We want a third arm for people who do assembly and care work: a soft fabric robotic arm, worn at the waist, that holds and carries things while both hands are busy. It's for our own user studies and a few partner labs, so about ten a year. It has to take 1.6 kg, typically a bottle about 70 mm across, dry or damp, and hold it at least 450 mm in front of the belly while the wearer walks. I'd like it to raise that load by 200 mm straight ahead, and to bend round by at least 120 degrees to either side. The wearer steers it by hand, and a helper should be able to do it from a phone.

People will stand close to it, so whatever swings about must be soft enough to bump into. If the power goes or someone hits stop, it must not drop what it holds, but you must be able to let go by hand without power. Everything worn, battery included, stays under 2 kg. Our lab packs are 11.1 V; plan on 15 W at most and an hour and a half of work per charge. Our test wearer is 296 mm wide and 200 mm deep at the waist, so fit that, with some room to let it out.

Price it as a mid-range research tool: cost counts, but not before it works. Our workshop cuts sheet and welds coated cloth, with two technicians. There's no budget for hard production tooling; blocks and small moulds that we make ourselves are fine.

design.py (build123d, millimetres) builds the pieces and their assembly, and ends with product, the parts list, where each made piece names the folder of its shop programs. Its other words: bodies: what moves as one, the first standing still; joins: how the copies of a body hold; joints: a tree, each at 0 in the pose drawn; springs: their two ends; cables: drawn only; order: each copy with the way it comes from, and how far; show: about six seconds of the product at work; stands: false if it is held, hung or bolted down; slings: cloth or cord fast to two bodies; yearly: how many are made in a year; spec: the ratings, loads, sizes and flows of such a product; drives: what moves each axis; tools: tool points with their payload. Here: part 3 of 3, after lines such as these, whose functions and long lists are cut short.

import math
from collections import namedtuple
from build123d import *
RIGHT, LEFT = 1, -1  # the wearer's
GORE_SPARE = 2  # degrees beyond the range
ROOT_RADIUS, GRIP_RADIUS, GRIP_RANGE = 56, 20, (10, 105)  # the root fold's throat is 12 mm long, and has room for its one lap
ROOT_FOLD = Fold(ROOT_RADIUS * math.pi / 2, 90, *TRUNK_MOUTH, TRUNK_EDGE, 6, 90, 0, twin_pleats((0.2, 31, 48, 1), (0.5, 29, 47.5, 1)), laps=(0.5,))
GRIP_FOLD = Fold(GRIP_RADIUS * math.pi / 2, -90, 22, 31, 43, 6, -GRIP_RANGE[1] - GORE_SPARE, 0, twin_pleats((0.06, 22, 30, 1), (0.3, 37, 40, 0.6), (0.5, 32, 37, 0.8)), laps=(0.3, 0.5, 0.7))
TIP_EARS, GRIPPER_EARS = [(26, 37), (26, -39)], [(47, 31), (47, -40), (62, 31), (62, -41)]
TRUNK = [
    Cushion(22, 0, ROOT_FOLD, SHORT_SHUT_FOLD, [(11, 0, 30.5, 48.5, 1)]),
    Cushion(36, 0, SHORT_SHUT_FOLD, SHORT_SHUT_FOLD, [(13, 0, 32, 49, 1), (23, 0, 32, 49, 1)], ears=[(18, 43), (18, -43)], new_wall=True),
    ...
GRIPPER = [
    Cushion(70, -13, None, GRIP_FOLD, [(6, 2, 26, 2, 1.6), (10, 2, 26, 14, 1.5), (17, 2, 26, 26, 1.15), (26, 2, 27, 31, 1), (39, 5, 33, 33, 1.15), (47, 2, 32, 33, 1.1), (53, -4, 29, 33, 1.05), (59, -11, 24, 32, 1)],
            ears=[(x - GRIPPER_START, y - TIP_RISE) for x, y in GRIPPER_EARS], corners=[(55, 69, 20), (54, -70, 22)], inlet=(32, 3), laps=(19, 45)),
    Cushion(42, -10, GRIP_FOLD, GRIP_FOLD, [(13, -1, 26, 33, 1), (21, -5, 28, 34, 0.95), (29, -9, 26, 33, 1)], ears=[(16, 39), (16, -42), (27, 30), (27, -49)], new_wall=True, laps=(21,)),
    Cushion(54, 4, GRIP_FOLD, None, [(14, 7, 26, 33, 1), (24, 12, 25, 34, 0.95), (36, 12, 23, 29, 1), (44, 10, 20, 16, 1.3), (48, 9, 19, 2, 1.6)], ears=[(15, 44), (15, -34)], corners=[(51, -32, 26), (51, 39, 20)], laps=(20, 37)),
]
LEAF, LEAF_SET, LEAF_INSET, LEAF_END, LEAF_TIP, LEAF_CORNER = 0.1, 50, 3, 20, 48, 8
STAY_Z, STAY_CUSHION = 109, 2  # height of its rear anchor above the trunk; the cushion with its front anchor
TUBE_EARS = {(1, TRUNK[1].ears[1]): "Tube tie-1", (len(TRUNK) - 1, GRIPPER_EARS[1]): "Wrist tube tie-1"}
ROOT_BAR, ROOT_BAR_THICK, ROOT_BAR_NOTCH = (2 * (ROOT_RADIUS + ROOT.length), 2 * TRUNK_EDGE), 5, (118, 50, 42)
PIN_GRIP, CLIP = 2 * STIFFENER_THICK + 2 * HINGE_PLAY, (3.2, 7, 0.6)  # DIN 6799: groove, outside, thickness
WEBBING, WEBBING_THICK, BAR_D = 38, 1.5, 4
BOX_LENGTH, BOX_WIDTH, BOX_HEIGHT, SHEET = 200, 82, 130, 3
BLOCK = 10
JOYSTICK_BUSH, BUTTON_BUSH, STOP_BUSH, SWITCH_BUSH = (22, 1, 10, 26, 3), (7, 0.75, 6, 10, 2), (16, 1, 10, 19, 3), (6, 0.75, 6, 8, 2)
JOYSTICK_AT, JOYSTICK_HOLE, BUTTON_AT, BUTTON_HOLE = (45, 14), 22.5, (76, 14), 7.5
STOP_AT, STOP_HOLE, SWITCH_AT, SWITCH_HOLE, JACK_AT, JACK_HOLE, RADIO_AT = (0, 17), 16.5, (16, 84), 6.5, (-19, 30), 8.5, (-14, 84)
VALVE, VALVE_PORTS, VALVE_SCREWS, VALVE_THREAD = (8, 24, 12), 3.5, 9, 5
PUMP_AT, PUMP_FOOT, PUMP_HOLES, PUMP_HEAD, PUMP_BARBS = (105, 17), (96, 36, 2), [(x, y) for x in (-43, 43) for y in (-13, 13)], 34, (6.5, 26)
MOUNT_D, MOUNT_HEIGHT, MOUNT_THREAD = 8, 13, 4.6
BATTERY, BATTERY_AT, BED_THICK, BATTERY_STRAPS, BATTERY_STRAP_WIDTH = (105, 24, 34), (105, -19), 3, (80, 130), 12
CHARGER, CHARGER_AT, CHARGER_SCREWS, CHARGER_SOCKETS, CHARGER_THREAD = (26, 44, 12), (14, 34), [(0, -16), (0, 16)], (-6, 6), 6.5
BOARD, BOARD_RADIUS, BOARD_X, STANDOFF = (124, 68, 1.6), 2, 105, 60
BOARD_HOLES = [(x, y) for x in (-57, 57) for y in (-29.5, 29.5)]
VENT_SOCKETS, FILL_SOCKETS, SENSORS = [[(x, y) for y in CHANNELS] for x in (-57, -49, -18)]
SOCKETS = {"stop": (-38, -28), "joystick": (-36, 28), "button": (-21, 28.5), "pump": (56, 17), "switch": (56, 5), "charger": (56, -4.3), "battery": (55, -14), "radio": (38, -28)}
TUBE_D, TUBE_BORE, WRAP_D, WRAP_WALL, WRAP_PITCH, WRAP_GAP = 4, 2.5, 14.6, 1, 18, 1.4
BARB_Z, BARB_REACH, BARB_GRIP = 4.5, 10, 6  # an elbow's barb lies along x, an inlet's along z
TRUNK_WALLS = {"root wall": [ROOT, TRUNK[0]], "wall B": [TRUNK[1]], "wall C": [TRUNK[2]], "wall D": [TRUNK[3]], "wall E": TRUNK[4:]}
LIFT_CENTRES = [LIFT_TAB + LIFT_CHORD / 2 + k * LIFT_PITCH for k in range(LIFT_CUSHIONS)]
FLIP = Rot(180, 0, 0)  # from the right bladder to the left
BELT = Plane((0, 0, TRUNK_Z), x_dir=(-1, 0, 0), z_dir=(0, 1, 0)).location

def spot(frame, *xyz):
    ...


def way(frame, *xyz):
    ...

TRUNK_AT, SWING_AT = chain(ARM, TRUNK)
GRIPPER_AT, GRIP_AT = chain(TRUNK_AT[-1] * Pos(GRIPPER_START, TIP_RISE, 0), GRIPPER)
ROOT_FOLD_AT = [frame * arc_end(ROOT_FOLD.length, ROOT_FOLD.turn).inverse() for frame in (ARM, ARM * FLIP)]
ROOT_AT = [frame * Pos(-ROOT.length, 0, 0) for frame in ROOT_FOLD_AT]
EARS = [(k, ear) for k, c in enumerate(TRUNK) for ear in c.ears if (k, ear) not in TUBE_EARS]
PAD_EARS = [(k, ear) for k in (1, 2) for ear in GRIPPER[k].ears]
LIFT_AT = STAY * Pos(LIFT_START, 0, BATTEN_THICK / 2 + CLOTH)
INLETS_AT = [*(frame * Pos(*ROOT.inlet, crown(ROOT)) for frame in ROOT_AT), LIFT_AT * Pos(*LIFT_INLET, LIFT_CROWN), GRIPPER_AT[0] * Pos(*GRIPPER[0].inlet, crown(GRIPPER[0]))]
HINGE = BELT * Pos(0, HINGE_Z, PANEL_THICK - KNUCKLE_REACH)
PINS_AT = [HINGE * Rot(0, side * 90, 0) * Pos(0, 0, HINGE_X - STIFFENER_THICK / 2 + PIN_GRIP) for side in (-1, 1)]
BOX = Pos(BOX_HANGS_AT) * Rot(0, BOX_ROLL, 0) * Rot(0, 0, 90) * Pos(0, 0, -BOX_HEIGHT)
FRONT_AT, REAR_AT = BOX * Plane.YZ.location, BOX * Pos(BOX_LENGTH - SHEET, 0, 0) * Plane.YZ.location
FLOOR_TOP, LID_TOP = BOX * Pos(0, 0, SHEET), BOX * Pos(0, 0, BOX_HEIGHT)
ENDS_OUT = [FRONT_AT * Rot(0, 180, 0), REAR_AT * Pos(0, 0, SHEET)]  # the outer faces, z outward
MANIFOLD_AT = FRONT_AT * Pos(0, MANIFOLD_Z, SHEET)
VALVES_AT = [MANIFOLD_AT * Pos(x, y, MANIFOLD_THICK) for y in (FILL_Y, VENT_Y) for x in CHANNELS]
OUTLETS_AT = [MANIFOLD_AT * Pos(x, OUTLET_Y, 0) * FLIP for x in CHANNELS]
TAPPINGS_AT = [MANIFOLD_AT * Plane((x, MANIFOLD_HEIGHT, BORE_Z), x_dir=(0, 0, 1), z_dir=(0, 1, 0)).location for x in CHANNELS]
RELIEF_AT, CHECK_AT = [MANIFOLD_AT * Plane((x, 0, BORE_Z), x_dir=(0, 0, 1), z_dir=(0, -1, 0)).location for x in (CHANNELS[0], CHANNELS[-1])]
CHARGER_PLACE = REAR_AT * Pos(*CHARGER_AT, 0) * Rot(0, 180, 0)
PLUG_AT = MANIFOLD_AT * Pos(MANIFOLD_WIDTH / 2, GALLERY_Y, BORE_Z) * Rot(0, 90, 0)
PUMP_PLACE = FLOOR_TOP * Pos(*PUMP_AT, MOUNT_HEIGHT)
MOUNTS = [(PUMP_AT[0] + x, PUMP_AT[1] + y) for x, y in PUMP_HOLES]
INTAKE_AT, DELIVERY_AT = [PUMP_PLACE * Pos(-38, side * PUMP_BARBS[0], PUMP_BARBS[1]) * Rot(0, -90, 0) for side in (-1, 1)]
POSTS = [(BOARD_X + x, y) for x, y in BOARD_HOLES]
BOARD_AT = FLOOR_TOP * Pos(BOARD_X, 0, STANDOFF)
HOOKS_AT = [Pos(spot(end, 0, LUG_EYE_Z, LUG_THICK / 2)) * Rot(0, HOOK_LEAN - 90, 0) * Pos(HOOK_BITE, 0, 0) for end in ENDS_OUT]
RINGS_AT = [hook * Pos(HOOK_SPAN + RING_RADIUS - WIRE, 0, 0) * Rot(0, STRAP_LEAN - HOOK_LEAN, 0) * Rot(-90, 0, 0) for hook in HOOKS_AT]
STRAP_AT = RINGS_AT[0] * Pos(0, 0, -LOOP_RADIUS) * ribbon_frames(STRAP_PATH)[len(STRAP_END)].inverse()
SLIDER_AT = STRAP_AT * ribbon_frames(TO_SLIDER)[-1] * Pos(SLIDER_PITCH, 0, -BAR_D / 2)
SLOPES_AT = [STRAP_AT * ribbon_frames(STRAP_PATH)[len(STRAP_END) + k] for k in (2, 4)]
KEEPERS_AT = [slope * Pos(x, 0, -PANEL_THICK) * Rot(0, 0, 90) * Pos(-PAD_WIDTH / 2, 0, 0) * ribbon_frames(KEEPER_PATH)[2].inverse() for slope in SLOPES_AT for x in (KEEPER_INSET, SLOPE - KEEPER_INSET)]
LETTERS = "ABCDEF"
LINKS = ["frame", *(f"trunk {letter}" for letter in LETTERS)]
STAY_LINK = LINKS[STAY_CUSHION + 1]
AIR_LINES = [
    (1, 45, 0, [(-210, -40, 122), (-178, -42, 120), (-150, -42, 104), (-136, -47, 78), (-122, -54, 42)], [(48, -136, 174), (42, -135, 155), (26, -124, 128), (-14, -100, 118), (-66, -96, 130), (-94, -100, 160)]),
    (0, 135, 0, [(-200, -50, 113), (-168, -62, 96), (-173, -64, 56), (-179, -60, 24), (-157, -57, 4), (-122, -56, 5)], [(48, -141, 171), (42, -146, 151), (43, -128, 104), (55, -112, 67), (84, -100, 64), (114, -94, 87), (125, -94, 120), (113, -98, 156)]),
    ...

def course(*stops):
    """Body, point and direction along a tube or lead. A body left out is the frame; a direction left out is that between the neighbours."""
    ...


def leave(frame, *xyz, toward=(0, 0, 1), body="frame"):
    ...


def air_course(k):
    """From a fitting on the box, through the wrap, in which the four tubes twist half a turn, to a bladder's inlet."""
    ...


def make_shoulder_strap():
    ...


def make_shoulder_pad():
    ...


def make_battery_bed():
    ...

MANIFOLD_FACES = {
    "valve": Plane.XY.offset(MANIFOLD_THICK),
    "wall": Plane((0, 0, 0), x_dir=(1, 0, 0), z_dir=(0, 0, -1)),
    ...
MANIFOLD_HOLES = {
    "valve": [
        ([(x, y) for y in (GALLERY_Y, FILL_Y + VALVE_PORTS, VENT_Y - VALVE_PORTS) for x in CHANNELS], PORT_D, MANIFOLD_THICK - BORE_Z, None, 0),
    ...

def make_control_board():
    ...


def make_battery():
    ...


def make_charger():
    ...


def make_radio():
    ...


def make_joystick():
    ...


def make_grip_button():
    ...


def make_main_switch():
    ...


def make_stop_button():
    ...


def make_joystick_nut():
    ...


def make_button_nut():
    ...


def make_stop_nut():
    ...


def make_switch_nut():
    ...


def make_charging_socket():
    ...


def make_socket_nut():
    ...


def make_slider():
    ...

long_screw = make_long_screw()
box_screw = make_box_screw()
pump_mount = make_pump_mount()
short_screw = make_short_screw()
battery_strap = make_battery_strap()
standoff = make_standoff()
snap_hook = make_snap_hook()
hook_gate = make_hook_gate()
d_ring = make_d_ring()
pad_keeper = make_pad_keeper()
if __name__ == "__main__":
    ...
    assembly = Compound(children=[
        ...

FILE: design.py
        *[FLOOR_TOP * Pos(*at, 0) * pump_mount for at in MOUNTS],  # Pump mount
        *[PUMP_PLACE * Pos(*at, PUMP_FOOT[2]) * short_screw for at in PUMP_HOLES],  # Pump screw
        *[BOX * Pos(*at, 0) * FLIP * short_screw for at in MOUNTS],  # Mount screw
        FLOOR_TOP * Pos(*BATTERY_AT, 0) * make_battery_bed(),  # Battery bed-1
        FLOOR_TOP * Pos(*BATTERY_AT, BED_THICK) * make_battery(),  # Battery-1
        *[BOX * Plane((x, BATTERY_AT[1], 0), x_dir=(0, 0, 1), z_dir=(1, 0, 0)).location * battery_strap for x in BATTERY_STRAPS],  # Battery strap
        *[FLOOR_TOP * Pos(*at, 0) * standoff for at in POSTS],  # Standoff
        *[BOX * Pos(*at, 0) * FLIP * long_screw for at in POSTS],  # Standoff screw
        BOARD_AT * make_control_board(),  # Control board-1
        *[BOARD_AT * Pos(*at, BOARD[2]) * box_screw for at in BOARD_HOLES],  # Board screw
        REAR_AT * Pos(*RADIO_AT, 0) * Rot(0, 180, 0) * make_radio(),  # Radio-1
        LID_TOP * Pos(*JOYSTICK_AT, 0) * make_joystick(),  # Joystick-1
        LID_TOP * Pos(*BUTTON_AT, 0) * make_grip_button(),  # Grip button-1
        ENDS_OUT[0] * Pos(*STOP_AT, 0) * make_stop_button(),  # Stop button-1
        ENDS_OUT[1] * Pos(*SWITCH_AT, 0) * make_main_switch(),  # Main switch-1
        LID_TOP * Pos(*JOYSTICK_AT, -SHEET) * FLIP * make_joystick_nut(),  # Joystick nut-1
        LID_TOP * Pos(*BUTTON_AT, 0) * make_button_nut(),  # Button nut-1
        ENDS_OUT[0] * Pos(*STOP_AT, -SHEET) * FLIP * make_stop_nut(),  # Stop nut-1
        ENDS_OUT[1] * Pos(*SWITCH_AT, 0) * make_switch_nut(),  # Switch nut-1
        ENDS_OUT[1] * Pos(*JACK_AT, 0) * make_charging_socket(),  # Charging socket-1
        REAR_AT * Pos(*JACK_AT, 0) * FLIP * make_socket_nut(),  # Socket nut-1
        CHARGER_PLACE * make_charger(),  # Charger-1
        *[CHARGER_PLACE * Pos(*at, -SHEET) * FLIP * box_screw for at in CHARGER_SCREWS],  # Charger screw
        *[place * snap_hook for place in HOOKS_AT],  # Snap hook
        *[place * hook_gate for place in HOOKS_AT],  # Hook gate
        *[place * d_ring for place in RINGS_AT],  # D-ring
        STRAP_AT * make_shoulder_strap(),  # Shoulder strap-1
        SLIDER_AT * make_slider(),  # Slider-1
        SLOPES_AT[0] * Pos(0, 0, WEBBING_THICK) * make_shoulder_pad(),  # Shoulder pad-1
        *[place * pad_keeper for place in KEEPERS_AT],  # Pad keeper
    ])


# ================================================================ product
def copies(name, count, first=1):
    return [f"{name}-{k}" for k in range(first, first + count)]


def made(name, material, finish, **more):
    return {name: {"folder": name.lower().replace(" ", "_"), "material": material, "finish": finish, **more}}


def bought(name, what, finish=None, material=None, grams=None, **more):
    return {name: {"bought": what, **({"finish": finish, "material": material, "grams": grams} if finish else {}), **more}}


def thread(male, d, pitch, low, high):
    return {"male": male, "d": d, "pitch": pitch, "from": [0, 0, low], "to": [0, 0, high]}


BLACK_CLOTH, BLACK_WEBBING, M5_STEM = "#252528 fabric", "#18181a fabric", [thread(True, 5, 0.8, 0, -4)]
FOLD_NAMES = ("Root", "Short shut", "Short open", "Shut", "Open", "Straight", "Grip")
pieces = {}

for entry in [
    *(made(name, "fabric", BLACK_CLOTH) for name in ("Root cushion", "Waist panel", "Cushion A", "Cushion B", "Gripper base", "Gripper middle", "Gripper finger")),
    *(made(f"{kind} {letter}", "fabric", BLACK_CLOTH) for kind in ("Right cushion", "Left cushion") for letter in LETTERS[2:]),
    *(made(name, "fabric", BLACK_CLOTH, flexible=True) for name in [*(f"{side} {wall}" for side in ("Right", "Left") for wall in TRUNK_WALLS), "Gripper base wall", "Gripper finger wall"]),
    *(made(f"{kind} fold", "fabric", BLACK_CLOTH, flexible=True) for kind in FOLD_NAMES),
    *(made(name, "fabric", BLACK_CLOTH, flexible=True) for name in ("Lift bladder top", "Lift bladder bottom", "Root patch")),
    made("Base pad", "foam", "#a02c34 rubber"),
    made("Palm pad", "rubber NR", "#a02c34 rubber"),
    *(made(name, "rubber NR", "black rubber") for name in ("Middle pad", "Finger pad")),
    *(made(name, "fabric", BLACK_WEBBING, flexible=True) for name in ("Waist strap", "Shoulder strap", "Pad keeper")),
    *(made(name, "foam", "black rubber") for name in ("Padding", "Shoulder pad", "Battery bed", "Batten hood")),
    *(made(name, "ABS", "black plastic") for name in ("Stiffener", "Batten", "Root bar", "Knuckle")),
    *(made(name, "stainless spring steel 301", "blackened steel", flexible=True) for name in ("Wrist leaf", "Finger leaf")),
    *(made(name, "acrylic", "black plastic") for name in ("Box floor", "Box front", "Box rear", "Box outer side", "Box inner side", "Box lid")),
    made("Corner block", "acrylic", "black plastic", threads=[thread(False, 3, 0.5, BLOCK, 0)]),
    made("Strap lug", "stainless steel 304", "blackened steel"),
    made("Manifold", "aluminium 6061-T6", "aluminium", threads=[
        {"male": False, "d": d, "pitch": {2: 0.4, 3: 0.5, 5: 0.8, 6: 1}[d], "from": spot(MANIFOLD_FACES[face].location, *at, 0), "to": spot(MANIFOLD_FACES[face].location, *at, -tapped)}
        for face, groups in MANIFOLD_HOLES.items() for places, _, _, d, tapped in groups if d for at in places]),
    made("Control board", "FR4", "#1848a0 plastic"),
    *(bought(name, "nylon cable tie 2.5 x 100, 80 N, cut short", "black plastic", "PA6", 0.2, flexible=True) for name in ("Ear tie", "Pad tie", "Tube tie", "Wrist tube tie")),
    *(bought(name, "nylon cable tie 7.6 x 200, 534 N, cut flush", f"{colour} plastic", "PA6", 1.4, flexible=True) for name, colour in (("Anchor tie", "black"), ("Eye tie", "black"), ("Front stay tie", "black"), ("Rear stay tie", "white"))),
    bought("Hinge pin", "grooved clevis pin 4 x 20, for a DIN 6799 clip 3.2", "stainless steel", "stainless steel 303", 2.1), bought("Pin clip", "DIN6799 3.2"),
    bought("Air inlet", "weld-in TPU port, 18 mm flange, barb for 4 x 2.5 tube", "white plastic", "TPU", 0.5),
    *(bought(f"{side} air tube", "polyurethane tube 4 x 2.5, cut to length", "#dcdcd4 plastic", "TPU", 7, flexible=True, tube=TUBE_D) for side in ("Right", "Left")),
    bought("Spiral wrap", "polyethylene spiral wrap 12 mm", "#e6e2d6 plastic", "HDPE", 12, flexible=True),
    bought("Buckle", "side-release buckle for 38 mm webbing", "black plastic", "acetal (POM)", 18),
    bought("Slider", "three-bar slider for 38 mm webbing", "black plastic", "acetal (POM)", 4),
    bought("Snap hook", "snap hook 4 x 27 with spring gate", "blackened steel", "stainless steel 304", 5),
    bought("Hook gate", "snap hook 4 x 27 with spring gate", "blackened steel", "stainless spring steel 301", 0.2, flexible=True),
    bought("D-ring", "D-ring 4 mm for 38 mm webbing", "blackened steel", "stainless steel 304", 12),
    *(bought(name, "ISO7380 M3x8") for name in ("Manifold screw", "Board screw", "Charger screw")),
    *(bought(name, "ISO7380 M3x10") for name in ("Lid screw", "Standoff screw")),
    *(bought(name, "ISO7380 M3x6") for name in ("Pump screw", "Mount screw")),  # these and the manifold's screws have a dry nylon locking patch, for liquid locks crack acrylic
    bought("Lug screw", "ISO7380 M4x12"), bought("Lug washer", "ISO7089 M4"), bought("Lug nut", "ISO10511 M4"),
    bought("Valve screw", "ISO4762 M2x16"), bought("Foot", "FOOT 10x3"),
    bought("Gallery plug", "ISO4026 M6x6"),  # set in thread sealant, which shuts the gallery
    bought("Charging socket", "JACK 5.5x2.1"), bought("Socket nut", "ISO4035 M8x1"),
    bought("Standoff", "nylon hexagon standoff M3 x 60, tapped at both ends", "black plastic", "PA6", 1.7, threads=[thread(False, 3, 0.5, 0, 8), thread(False, 3, 0.5, STANDOFF, STANDOFF - 8)]),
    bought("Valve", "miniature solenoid valve 2/2 normally shut, 12 V 0.6 W, 2 bar, with face gasket", "#2450b0 plastic", "PBT-GF30", 4.5),
    bought("Tube fitting", "push-in fitting M5 for 4 mm tube, with seal", "nickel", "brass C360", 3, threads=M5_STEM),
    bought("Sensor elbow", "swivel barb elbow M5 for 4 x 2.5 tube, with seal", "nickel", "brass C360", 2.5, threads=M5_STEM),
    bought("Check valve", "swivel barb elbow M5 with check valve, with seal", "nickel", "brass C360", 4.5, threads=M5_STEM),
    bought("Relief valve", "relief valve M5, 1 bar, with seal and a button that vents by hand", "brass", "brass C360", 5, threads=M5_STEM),
    bought("Pump", "diaphragm air pump 12 V 12 W, 10 L/min, 1.2 bar, motor with suppression capacitors", "#505458 plastic", "PA6-GF30", 190),
    bought("Intake filter", "push-on intake filter 40 um", "white plastic", "HDPE", 1),
    bought("Pump mount", "rubber mount 8 x 13, M3 at both ends", "black rubber", "rubber NR", 2, threads=[thread(False, 3, 0.5, 0, MOUNT_THREAD), thread(False, 3, 0.5, MOUNT_HEIGHT, MOUNT_HEIGHT - MOUNT_THREAD)]),
    bought("Battery", "lithium polymer battery 11.1 V 2.2 Ah with protection and balancing board and thermistor", "#2450b0 plastic", "PVC", 180),
    bought("Charger", "lithium charger module for 3 cells, 12.6 V 1 A, input 9 to 24 V with fuse and blocking diode, keyed sockets", "black plastic", "ABS V0", 16,
           threads=[{**thread(False, 3, 0.5, 0, 0), "from": [*at, 0], "to": [*at, CHARGER_THREAD]} for at in CHARGER_SCREWS]),
    bought("Battery strap", "hook-and-loop strap 12 x 200", "black fabric", "fabric", 2, flexible=True),
    bought("Radio", "Bluetooth serial radio module 5 V", "#1848a0 plastic", "FR4", 4),
    bought("Joystick", "two-axis panel joystick, 2 x 10k", "black plastic", "PA6-GF30", 18, threads=[thread(True, *JOYSTICK_BUSH[:2], 0, -JOYSTICK_BUSH[2])]),
    bought("Stop button", "latching emergency stop button, 1 NC, 3 A", "red plastic", "PC", 14, threads=[thread(True, *STOP_BUSH[:2], 0, -STOP_BUSH[2])]),
    bought("Grip button", "push button, 1 NO, 0.5 A", "black plastic", "PC", 3, threads=[thread(True, *BUTTON_BUSH[:2], -SHEET, BUTTON_BUSH[2] - SHEET)]),
    bought("Main switch", "toggle switch, 5 A", "nickel", "PC", 4, threads=[thread(True, *SWITCH_BUSH[:2], -SHEET, SWITCH_BUSH[2] - SHEET)]),
    *(bought(f"{name} nut", f"panel nut M{bush[0]} x {bush[1]}", "nickel", "brass C360", grams, threads=[thread(False, *bush[:2], 0, bush[4])])
      for name, bush, grams in (("Joystick", JOYSTICK_BUSH, 5), ("Button", BUTTON_BUSH, 0.8), ("Stop", STOP_BUSH, 3), ("Switch", SWITCH_BUSH, 0.5))),
]:
    pieces.update(entry)

# A bladder from its inlet on: (held wall, cushion) of each cushion, its folds, and their frames
Bladder = namedtuple("Bladder", "cushions folds cushion_frames fold_frames inlet")


def trunk_bladder(side):
    n, name, flip = (1, "Right", Location()) if side == RIGHT else (2, "Left", FLIP)
    bent = "shut" if side == RIGHT else "open"
    kinds = [("Root", n), *((kind, k) for kind in (f"Short {bent}", bent.title()) for k in (1, 2)), ("Straight", n)]
    skins = [f"Root cushion-{n}", *(f"Cushion {letter}-{n}" for letter in LETTERS[:2]), *(f"{name} cushion {letter}-1" for letter in LETTERS[2:])]
    return Bladder(list(zip([f"{name} {wall}-1" for wall, cushions in TRUNK_WALLS.items() for _ in cushions], skins)),
                   [f"{kind} fold-{k}" for kind, k in kinds],
                   [ROOT_AT[n - 1], *(frame * flip for frame in TRUNK_AT)],
                   [ROOT_FOLD_AT[n - 1] * Rot(0, -ROOT_FOLD.turn / 2, 0), *(frame * Rot(0, -c.after.turn / 2, 0) * flip for frame, c in zip(SWING_AT, TRUNK))], f"Air inlet-{n}")


right, left = trunk_bladder(RIGHT), trunk_bladder(LEFT)
gripper = Bladder([(f"Gripper {wall} wall-1", f"Gripper {part}-1") for wall, part in (("base", "base"), ("finger", "middle"), ("finger", "finger"))], copies("Grip fold", 2),
                  GRIPPER_AT, [frame * Rot(0, -GRIP_FOLD.turn / 2, 0) for frame in GRIP_AT], "Air inlet-4")
AIR_TUBES, BOX_SIDES = ["Right air tube-1", "Left air tube-1"], ["Box outer side-1", "Box inner side-1"]
GRIP_LINKS = [LINKS[-1], "gripper middle", "gripper finger"]

bodies = {name: [] for name in [*LINKS, *GRIP_LINKS[1:]]}
joins, slings, springs = [], [], []
for bladder, links in ((right, [LINKS[1], *LINKS[1:]]), (left, [LINKS[1], *LINKS[1:]]), (gripper, GRIP_LINKS)):
    joins.append([bladder.inlet, bladder.cushions[0][1], "weld"])  # all welds in cloth are heat seals of its TPU coat
    bodies[links[0]].append(bladder.inlet)
    for k, (wall, skin) in enumerate(bladder.cushions):
        bodies[links[k]].append(skin)
        joins.append([skin, wall, "weld"])
    for k, fold in enumerate(bladder.folds):  # a fold and its held wall are fast to the cushions at both ends, and are listed with the first
        (wall, skin), (next_wall, next_skin) = bladder.cushions[k : k + 2]
        bodies[links[k]] += [fold, *[wall] * (wall not in bodies[links[k]])]
        joins += [[fold, piece, "weld"] for piece in (wall, skin, next_skin)] + [[wall, piece, "weld"] for piece in (next_wall, next_skin) if next_wall != wall]
        slings += [[piece, links[k], links[k + 1]] for piece in (wall, fold) if links[k] != links[k + 1] and (bladder is left or piece == wall)]
# The trunk bladders' margins are welded to each other from root to wrist, with 3 N/mm of peel at the relief pressure. The ear ties line them up for that weld
joins += [[f"Right {wall}-1", f"Left {wall}-1", "weld"] for wall in TRUNK_WALLS]
TRUNK_TIES = [*((*at, f"Ear tie-{n}") for n, at in enumerate(EARS, 1)), *((*at, tie) for at, tie in TUBE_EARS.items()), (STAY_CUSHION, None, "Eye tie-1")]
for k, ear, tie in TRUNK_TIES:
    bodies[LINKS[k + 1]].append(tie)
    joins += [[tie, skin, "tie"] for _, skin in (left.cushions[k + 1], gripper.cushions[0] if ear in GRIPPER_EARS else right.cushions[k + 1])]
LEAVES, GRIP_PADS, PAD_TIES = ["Wrist leaf-1", "Finger leaf-1"], ["Palm pad-1", "Middle pad-1", "Finger pad-1"], copies("Pad tie", len(PAD_EARS))
for k, spring in enumerate(LEAVES):  # a leaf is cemented at both ends, and is listed with the first
    bodies[GRIP_LINKS[k]].append(spring)
    joins += [[spring, piece, "glue"] for piece in (gripper.cushions[k][0], GRIP_PADS[k])]
    springs.append({"copy": spring, **{end: [GRIP_LINKS[n], spot(GRIPPER_AT[n], x, 0, -LEAF)] for end, n, x in (("from", k, GRIPPER[k].length - LEAF_END), ("to", k + 1, LEAF_END))}})
for link, pad in zip(GRIP_LINKS, GRIP_PADS):
    bodies[link].append(pad)
joins.append([GRIP_PADS[-1], gripper.cushions[-1][0], "glue"])
for (k, _), tie in zip(PAD_EARS, PAD_TIES):
    bodies[GRIP_LINKS[k]].append(tie)
    joins += [[tie, piece, "tie"] for piece in (gripper.cushions[k][1], GRIP_PADS[k])]
bodies[LINKS[1]] += ["Root bar-1", *copies("Knuckle", 2, 3), *copies("Root patch", 2)]
slings += [[piece, "frame", LINKS[1]] for piece in AIR_TUBES]
bodies[LINKS[-1]] += ["Base pad-1"]
LIFT_SKINS = ["Lift bladder top-1", "Lift bladder bottom-1"]
bodies[STAY_LINK] += [*LIFT_SKINS, "Front stay tie-1", "Batten-2", "Batten hood-1", "Air inlet-3"]  # the lift bladder and its front end are listed with the cushion that they are tied to
slings += [[skin, "frame", STAY_LINK] for skin in LIFT_SKINS]
joins += [
    ["Base pad-1", "Left cushion F-1", "glue"],
    [*LIFT_SKINS, "weld"], ["Air inlet-3", "Lift bladder top-1", "weld"],
    *([batten, "Lift bladder bottom-1", how] for batten in copies("Batten", 2) for how in ("glue", "sew")),  # under the tabs, outside the end seams
    *([f"{end} stay tie-1", f"Batten-{n}", "tie"] for n, end in enumerate(("Rear", "Front"), 1)),
    ["Batten hood-1", "Batten-2", "glue"],  # on the batten's bare nose, each side of the ties
    ["Rear stay tie-1", "Anchor tie-1", "tie"], ["Front stay tie-1", "Eye tie-1", "tie"],  # shut through each other, like the links of a chain
    ["Anchor tie-1", "Stiffener-1", "tie"],
    *([f"Knuckle-{n + 1}", ("Stiffener-1", "Root bar-1")[n // 2], "glue"] for n in range(4)),  # gap-filling ABS cement, set with a rod through each pair
    ["Stiffener-1", "Waist panel-1", "glue"], ["Padding-1", "Stiffener-1", "glue"],  # contact cement, which the stay's pull bypasses through its tie
    *([f"Root patch-{n}", other, how] for n, side in enumerate(("Right", "Left"), 1) for other, how in ((f"{side} root wall-1", "weld"), ("Root bar-1", "glue"))),
    *([strap, "Waist panel-1", "sew"] for strap in copies("Waist strap", 4)),
    *([f"Waist strap-{n + 1}", f"Buckle-{n // 2 + 1}", "tie"] for n in range(4)),  # threaded round the buckle's locking bar, and pulled to length
    *([wall, "Box floor-1", "glue"] for wall in ("Box front-1", "Box rear-1", *BOX_SIDES)),  # gap-filling acrylic cement in the finger joints
    *([side, end, "glue"] for side in BOX_SIDES for end in ("Box front-1", "Box rear-1")),
    *([f"Corner block-{n + 1}", wall, "glue"] for n in range(4) for wall in (("Box front-1", "Box rear-1")[n // 2], BOX_SIDES[1 - n % 2])),
    *([piece, "Box floor-1", "glue"] for piece in (*copies("Foot", 4), "Battery bed-1")), ["Radio-1", "Box rear-1", "glue"],  # self-adhesive
    *([strap, piece, "tie"] for strap in copies("Battery strap", 2) for piece in ("Battery-1", "Box floor-1")),
    ["Intake filter-1", "Pump-1", "press"],
    *([f"Snap hook-{n}", other, "linked"] for n in (1, 2) for other in (f"Strap lug-{n}", f"D-ring-{n}")),
    *(["Shoulder strap-1", piece, "tie"] for piece in (*copies("D-ring", 2), "Slider-1")),  # looped round their bars, and sewn to itself at the front ring and at the slider
    *([tube, f"Air inlet-{k + 1}", "press"] for k, tube in enumerate(AIR_TUBES)),  # over a barb
    *([tube, f"Tube fitting-{AIR_LINES[k][0] + 1}", "press"] for k, tube in enumerate(AIR_TUBES)),  # a collet grips it, and lets go when its ring is pushed
    *([keeper, piece, how] for keeper in copies("Pad keeper", 4) for piece, how in (("Shoulder pad-1", "sew"), ("Shoulder strap-1", "tie"))),  # the pad is slid along the strap to suit its length
]


def hinge(name, links, k, mouth, fold, limits, flexes):
    """A fold turns about the upright line that keeps its held wall's length."""
    half = math.radians(fold.turn) / 2
    inward = fold.length / (2 * half) * (1 - half / math.tan(half)) if half else 0
    return {"name": name, "type": "hinge", "on": links[k], "moves": links[k + 1], "at": spot(mouth, fold.length / 2, 0, inward), "axis": [0, 0, 1], "range": [limit + fold.turn for limit in limits], "flexes": flexes}


SWINGS, GRIPS = [f"swing {k}" for k in range(1, len(TRUNK))], ["grip 1", "grip 2"]
SWING_RANGES = [(c.after.smooth + GORE_SPARE, -c.after.smooth - GORE_SPARE) for c in TRUNK[:-1]]  # each fold from straight, to the wearer's left
LIFT_RANGE = (-6, 18)  # from the drawn pose, upward
# The cloth bends all along each fold; each is taken as one hinge
joints = [
    {"name": "lift", "type": "hinge", "on": "frame", "moves": LINKS[1], "at": HINGE.position, "axis": [-1, 0, 0], "range": LIFT_RANGE},
    *(hinge(name, LINKS, k + 1, SWING_AT[k], TRUNK[k].after, SWING_RANGES[k], right.folds[k + 1]) for k, name in enumerate(SWINGS)),
    *(hinge(name, GRIP_LINKS, k, GRIP_AT[k], GRIP_FOLD, GRIP_RANGE, gripper.folds[k]) for k, name in enumerate(GRIPS)),
]

# Air at 90 kPa is the only drive, and gives the rated torques; the peaks are at the relief valves' 100 kPa. Shut valves keep the air, and the arm then gives like a spring.
# Trunk: the fuller bladder is always at 90 kPa, the other at 25 or more. A fold then buckles at 115 kPa x 2,220 mm2 x 38 mm = 9.7 N m, and has 4.6 with the payload.
# Carried to the side, the payload also twists the inner folds with up to 4.4 N m. The arm is soft, and rolls by about 15 degrees.
# Swing: 65 kPa x 2,220 mm2 x 20.4 mm = 2.9 N m to either side. It falls off as a gore comes taut: loaded, the trunk bends 76 degrees at 90 and 55 kPa, and 150 at 90 and 25
# The gores' centring outweighs the pull of stay and payload, by 3.4 N m/rad or more at any lift.
# Grip: 90 kPa gives 1.29 N m, less the leaf's 0.11, and is rated 1.05 N m, or 27 N on each side of a bottle. The leaves open it.
# Lift: the lift bladder raises the arm about its pins, and weight lowers it. The stay is 240 mm long at the bottom, with the cloth pulled flat, and 211 at the top.
# There, with the arm straight, its sealed cushions pull 166 N on a lever of 73 mm, or 12 N m. The payload asks 9.0 at rest, and 11.7 on a walk.
# The five swing folds share two air rooms, and the two grip folds one. They get the same torque, not the same angle, and the wearer steers by eye. Each is listed as a drive
SWING_SPEED = 0.15  # share of a fold's range in a second
drives = [
    {"joint": "lift", "by": ["Batten-1", "Lift bladder top-1"], "rated": 12, "peak": 13.4, "speed": 5},
    *({"joint": name, "by": [right.folds[k + 1], right.cushions[k + 2][1]], "rated": 2.9, "peak": 3.4, "speed": SWING_SPEED * SWING_RANGES[k][1]} for k, name in enumerate(SWINGS)),
    *({"joint": name, "by": [gripper.folds[k], gripper.cushions[k + 1][1]], "rated": 1.05, "peak": 1.2, "speed": 45} for k, name in enumerate(GRIPS)),
]


def cable(d, finish, *stops):
    return {"d": d, "finish": finish, "through": course(*stops)}


def lead(d, colours, pitch, *stops):
    """Cores side by side, a pitch apart in the box's axes."""
    step = spot(BOX, *pitch) - BOX.position
    return [cable(d, f"{colour} rubber", *((body, p + step * (k - (len(colours) - 1) / 2), heading) for body, p, heading in course(*stops))) for k, colour in enumerate(colours)]


def in_box(*points):
    return [spot(BOX, *p) for p in points]


def plug(at, height=7):
    return leave(BOARD_AT, *at, BOARD[2] + height, toward=(0, 0, -1))


TWIN, DOWN = ("red", "black"), (0, 0, -1)
CHARGER_PLUGS = [leave(CHARGER_PLACE, x, CHARGER[1] / 2 + 5, CHARGER[2] / 2, toward=(0, -1, 0)) for x in CHARGER_SOCKETS]
# Rails: +BATT, 11.1 V (9 to 12.6) 1.6 A from the battery through fuse, main switch and polarity guard; +DRIVE, the same behind the stop button; +5V, 0.1 A from the controller module.
# Charging: the socket's lead plugs into the charger, and the charger's 12.6 V 1 A into the board, behind the fuse. The battery has only its own plug, and the open socket is dead.
# Pump, 1 A: MOSFET Q1, pump lead; its duty falls from 100 % at 11.1 V to 85 at 12.6. A6 reads the pack's voltage through a divider. Eight valves, 50 mA each: MOSFETs Q11 to Q18, one lead each. Four pressure sensors on the board: A0 to A3, one hose each.
# Joystick: A4, A5. Grip button: D11. Radio: D12, D13, as a software serial port, so that D0 and D1 are left to USB.
# Stop button: in series with +DRIVE; the valves shut, and the arm keeps its air and its load until a relief valve's button lets that bladder down.
cables = [
    *(cable(TUBE_D, "#dcdcd4 plastic", *air_course(k)) for k in (2, 3)),  # the same tube to lift bladder and gripper; it hangs free, and is led along the links
    cable(TUBE_D, "#dcdcd4 plastic", leave(DELIVERY_AT, 0, 0, 8), *in_box((40, 20, 33)), leave(CHECK_AT, BARB_REACH, 0, BARB_Z, toward=(-1, 0, 0))),
    *(cable(TUBE_D, "#dcdcd4 plastic", leave(elbow_at, BARB_REACH, 0, BARB_Z, toward=(1, 0, 0)), leave(BOX, BOARD_X + x - 16, y, 94, toward=(1, 0, 0)), plug((x, y), 9)) for elbow_at, (x, y) in zip(TAPPINGS_AT, SENSORS)),
    *(core for place, (x, y) in zip(VALVES_AT, FILL_SOCKETS) for core in lead(1.2, TWIN, (0, 2, 0), leave(place, 0, 0, VALVE[2] + 2), leave(BOX, 40.5, y + 4, 58), leave(BOX, 40.5, y + 4, 76), leave(BOX, 48.5, y + 4, 86, toward=(1, 0, 0)), plug((x, y)))),
    *(core for place, (x, y) in zip(VALVES_AT[4:], VENT_SOCKETS) for core in lead(1.2, TWIN, (0, 2, 0), leave(place, 0, 0, VALVE[2] + 2), leave(BOX, 43, y, 79, toward=(1, 0, 0.2)), plug((x, y)))),
    *lead(1.6, TWIN, (0, 2.5, 0), leave(PUMP_PLACE, 36, 0, 28, toward=(1, 0, 0)), *in_box((164, 17, 44), (178, 17, 66), (172, 17, 84)), plug(SOCKETS["pump"], 8)),
    *lead(2, TWIN, (0, 4, 0), leave(FLOOR_TOP, BATTERY_AT[0] + BATTERY[0] / 2, -14, 28, toward=(1, 0, 0)), *in_box((175, -14, 44), (180, -14, 72), (172, -14, 90)), plug(SOCKETS["battery"], 11)),
    *lead(1.2, TWIN, (0, 2, 0), leave(ENDS_OUT[1], *JACK_AT, -13, toward=DOWN), *in_box((180, -12, 33), (184, -2, 52), (187, 1, 72)), CHARGER_PLUGS[1]),
    *lead(1.2, TWIN, (0, 2, 0), leave(BOARD_AT, *SOCKETS["charger"], BOARD[2] + 7), *in_box((170, -1, 82), (180, 8, 74), (188, 18, 73)), CHARGER_PLUGS[0]),
    *lead(1.6, ("red", "red"), (0, 2.5, 0), leave(ENDS_OUT[1], *SWITCH_AT, -18, toward=(0, 0, -1)), *in_box((168, 9, 90)), plug(SOCKETS["switch"], 8)),
    *lead(1.6, ("red", "red"), (2, 1.5, 0), leave(ENDS_OUT[0], *STOP_AT, -29, toward=(0, 0, -1)), *in_box((38, -12, 18), (38, -30, 34), (38, -31, 70), (52, -29, 86)), plug(SOCKETS["stop"], 8)),
    *lead(1.2, ("red", "yellow", "green", "black"), (0, 1.4, 0), leave(LID_TOP, *JOYSTICK_AT, -22, toward=(0, 0, -1)), *in_box((56, 24, 101), (80, 32, 104), (124, 32, 108), (136, 32, 97), (120, 32, 88), (80, 33, 90)), plug(SOCKETS["joystick"])),  # long enough to lift the lid
    *lead(1.2, ("white", "black"), (0, 1.4, 0), leave(LID_TOP, *BUTTON_AT, -19, toward=(0, 0, -1)), *in_box((88, 20, 103), (130, 22, 108), (142, 22, 97), (126, 24, 87), (94, 26, 84)), plug(SOCKETS["button"])),
    *lead(1.2, ("red", "black", "yellow", "green"), (0, 1.4, 0), leave(REAR_AT, RADIO_AT[0], RADIO_AT[1] - 15, -7, toward=(0, 0, -1)), *in_box((180, -22, 74), (160, -28, 88)), plug(SOCKETS["radio"])),
]


def put(names, frame=Location(), toward=(0, 0, 1), travel=40):
    return {"put": [names] if isinstance(names, str) else names, "from": way(frame, *toward), "travel": travel}


def in_place(names, how):
    return [{"put": [name], "in_place": how} for name in names]


def welding(name, bladder, patch=None):
    """The held wall is lapped and welded, and takes its root patch while it is bare. The free wall is lapped on its pads. The seam round both shuts the bladder."""
    walls = {wall: frame for (wall, _), frame in reversed(list(zip(bladder.cushions, bladder.cushion_frames)))}
    held = [{"put": [wall]} if wall == bladder.cushions[0][0] else put(wall, frame, DOWN, 20) for wall, frame in reversed(walls.items())]
    held += [put(patch, bladder.cushion_frames[0], DOWN, 15)] if patch else []
    free = [{"put": [bladder.cushions[0][1]]}, put(bladder.inlet, bladder.cushion_frames[0], DOWN, 65)]
    for fold, (_, skin), at_fold, at_cushion in zip(bladder.folds, bladder.cushions[1:], bladder.fold_frames, bladder.cushion_frames[1:]):
        free += [put(fold, at_fold, DOWN, 60), put(skin, at_cushion, travel=60)]
    outward = sum((way(bladder.cushion_frames[end], 0, 0, 1) for end in (0, 1, -1, -1)), Vector()) if bladder is not gripper else way(GRIPPER_AT[1], 0, 0, 1)
    return {"group": name, "steps": [*held, {"group": f"{name}'s free wall", "steps": free}, {"put": [f"@{name}'s free wall"], "from": outward.normalized(), "travel": 150}]}


def from_inside(name, end, travel):
    """Down into the open box, then up to one of its end walls."""
    return {"put": [name], "path": [way(ENDS_OUT[end], *DOWN) * travel, way(BOX, 0, 0, 1) * BOX_HEIGHT]}


def lug(n):
    end, first = ENDS_OUT[n - 1], 2 * n - 1
    return [put(f"Strap lug-{n}", end, travel=10), put(copies("Lug screw", 2, first), end, travel=15), *(put(copies(name, 2, first), end, DOWN, 15) for name in ("Lug washer", "Lug nut"))]


order = [
    {"put": ["Waist panel-1"]}, put(copies("Buckle", 2), BELT, travel=20), *in_place(copies("Waist strap", 4), "threaded"),
    put("Stiffener-1", BELT, travel=20), put("Padding-1", BELT, travel=20), put(copies("Knuckle", 2), BELT, DOWN, 15),
    {"group": "arm", "steps": [
        welding("right bladder", right, "Root patch-1"), {"put": ["@right bladder"]}, welding("left bladder", left, "Root patch-2"), put("@left bladder", TRUNK_AT[1], DOWN, 60),
        welding("gripper", gripper), {"group": "padded gripper", "steps": [
            {"put": ["@gripper"]}, *(put(spring, frame * Rot(0, -GRIP_FOLD.turn / 2, 0), DOWN, 15) for spring, frame in zip(LEAVES, GRIP_AT)),
            *(put(pad, frame, DOWN, 10) for pad, frame in zip(GRIP_PADS, GRIPPER_AT)), *in_place(PAD_TIES, "tied")]},
        put("@padded gripper", TRUNK_AT[-1], (1, 0, 0), 100),
        *in_place([tie for *_, tie in TRUNK_TIES], "tied"), put("Base pad-1", TRUNK_AT[-1], DOWN, 25),
        put("Root bar-1", BELT, (1, 0, 0), ROOT_BAR[0]), put(copies("Knuckle", 2, 3), BELT, travel=15)]},
    put("@arm", BELT, DOWN, 60), *(put(f"Hinge pin-{n}", pin, travel=PIN_GRIP + 5) for n, pin in enumerate(PINS_AT, 1)), put(copies("Pin clip", 2), travel=10), *in_place(["Anchor tie-1"], "tied"),
    {"group": "lift bladder", "steps": [{"put": ["Lift bladder top-1"]}, put("Air inlet-3", LIFT_AT, DOWN, 25), put("Lift bladder bottom-1", LIFT_AT, DOWN, 20), put(copies("Batten", 2), LIFT_AT, DOWN, 15)]},
    *in_place(["Rear stay tie-1"], "tied"), put("@lift bladder", LIFT_AT), *in_place(["Front stay tie-1"], "tied"),  # it hangs loose until both ties are drawn up
    put("Batten hood-1", LIFT_AT),
    {"group": "control box", "steps": [  # the box is cemented empty; all that is in it goes in and comes out under the lid
        {"put": ["Box floor-1"]}, put("Box front-1", ENDS_OUT[0], travel=15), put("Box rear-1", ENDS_OUT[1], travel=15), put(BOX_SIDES[0], BOX, (0, 1, 0), 15), put(BOX_SIDES[1], BOX, (0, -1, 0), 15),
        put(copies("Corner block", 4), BOX, travel=15), put(copies("Foot", 4), BOX, DOWN, 10), *lug(1), *lug(2),
        put("Stop button-1", ENDS_OUT[0]), from_inside("Stop nut-1", 0, 30), put("Charging socket-1", ENDS_OUT[1], travel=20), from_inside("Socket nut-1", 1, 15),
        from_inside("Charger-1", 1, 15), put(copies("Charger screw", 2), ENDS_OUT[1], travel=15),
        {"group": "valve block", "steps": [
            {"put": ["Manifold-1"]}, put("Gallery plug-1", PLUG_AT, travel=10), put(copies("Tube fitting", 4), OUTLETS_AT[0], travel=10), put(copies("Relief valve", 4, 2), OUTLETS_AT[0], travel=10),
            *(put(name, TAPPINGS_AT[0], travel=10) for name in copies("Sensor elbow", 4)), put(["Relief valve-1", "Check valve-1"], RELIEF_AT, travel=10),
            put(copies("Valve", 8), MANIFOLD_AT, travel=15), put(copies("Valve screw", 16), MANIFOLD_AT, travel=20)]},
        from_inside("@valve block", 0, 30), put(copies("Manifold screw", 2), ENDS_OUT[0], travel=15),
        {"group": "sprung pump", "steps": [{"put": ["Pump-1"]}, put("Intake filter-1", INTAKE_AT, travel=12), put(copies("Pump mount", 4), BOX, DOWN, 15), put(copies("Pump screw", 4), BOX)]},
        put("@sprung pump", BOX, travel=BOX_HEIGHT), put(copies("Mount screw", 4), BOX, DOWN, 15),
        put("Battery bed-1", BOX, travel=BOX_HEIGHT), put("Battery-1", BOX, travel=BOX_HEIGHT), *in_place(copies("Battery strap", 2), "threaded"),
        put(copies("Standoff", 4), BOX, travel=BOX_HEIGHT), put(copies("Standoff screw", 4), BOX, DOWN, 15),
        from_inside("Main switch-1", 1, 18), put("Switch nut-1", ENDS_OUT[1], travel=20), from_inside("Radio-1", 1, 12),
        put("Control board-1", BOX, travel=BOX_HEIGHT - STANDOFF), put(copies("Board screw", 4), BOX, travel=15),
        {"group": "lid", "steps": [{"put": ["Box lid-1"]}, put("Joystick-1", BOX), put("Joystick nut-1", BOX, DOWN, 25), put("Grip button-1", BOX, DOWN, 20), put("Button nut-1", BOX, travel=15)]},
        put("@lid", BOX), put(copies("Lid screw", 4), BOX, travel=15),
        {"group": "shoulder strap", "steps": [{"put": [*copies("D-ring", 2), "Slider-1"]}, *in_place(["Shoulder strap-1"], "threaded"), put("Shoulder pad-1", RINGS_AT[0], (-1, 0, 0)), *in_place(copies("Pad keeper", 4), "wound")]},
        *({"put": [f"Snap hook-{n}", f"Hook gate-{n}"], "path": [way(HOOKS_AT[0], -1, 0, 0) * 5, [0, -20, 0]]} for n in (1, 2)),
        {"put": ["@shoulder strap"], "path": [way(HOOKS_AT[0], -1, 0, 0) * 6.5, [0, 14, 0], way(RINGS_AT[0], 1, 0, 0) * 40]}]},
    put("@control box", toward=(0, 0, 1), travel=60), *in_place(AIR_TUBES, "threaded"), *in_place(["Spiral wrap-1"], "wound"),
]


def pose(lift, swing, grip):
    """Lift from the drawn pose; the trunk's whole bend from straight, which its folds share as their ranges; each grip fold from straight."""
    share = swing / sum(most for _, most in SWING_RANGES)
    return {"lift": lift, **{name: share * most + c.after.turn for name, c, (_, most) in zip(SWINGS, TRUNK, SWING_RANGES)}, **{name: grip + GRIP_FOLD.turn for name in GRIPS}}


product = {
    "name": "Wearable soft fabric robot arm",
    "yearly": 10,
    "stands": False,  # it is worn: the waist holds the belt, and the shoulder the strap
    "pieces": pieces, "bodies": bodies, "joins": joins, "joints": joints, "slings": slings, "springs": springs, "drives": drives, "cables": cables, "order": order,
    "tools": [{"on": "Gripper base-1", "at": spot(GRIPPER_AT[0], 53, -8, -37), "payload_kg": 1.6}],
    "show": [
        {"move": pose(0, -60, 20), "seconds": 1.2},  # open
        {"move": pose(0, -60, 94), "seconds": 0.8},  # take hold
        {"move": pose(16, -20, 94), "seconds": 1},  # lift
        {"move": pose(16, 80, 94), "seconds": 1.6},  # carry to the left
        {"move": pose(2, 80, 94), "seconds": 0.8},  # set down
        {"move": pose(2, 80, 20), "seconds": 0.8},  # let go
    ],
    "spec": {
        "grams": 1900,
        "volts": 11.1, "watts": 15, "run_hours": 1.5,
        "flows": [
            *({"of": "air", "bar": 0.9, "in": spot(OUTLETS_AT[AIR_LINES[k][0]], 0, 0, 0), "out": spot(INLETS_AT[k], 0, 0, 2), "bore": 2} for k in range(len(AIR_TUBES))),
            {"of": "air", "bar": 0.9, "in": spot(INLETS_AT[0], 0, 0, 2), "out": spot(TRUNK_AT[-1], 16, 0, 15), "bore": 2},
            {"of": "air", "bar": 0.9, "in": spot(INLETS_AT[1], 0, 0, 2), "out": spot(TRUNK_AT[-1], 30, -2, -15), "bore": 2},
            {"of": "air", "bar": 0.9, "in": spot(INLETS_AT[2], 0, 0, 2), "out": spot(LIFT_AT, LIFT_CENTRES[0], 0, 0), "bore": 2},
            {"of": "air", "bar": 0.9, "in": spot(INLETS_AT[3], 0, 0, 2), "out": spot(GRIPPER_AT[-1], 30, 8, 15), "bore": 2},
        ],
    },
}
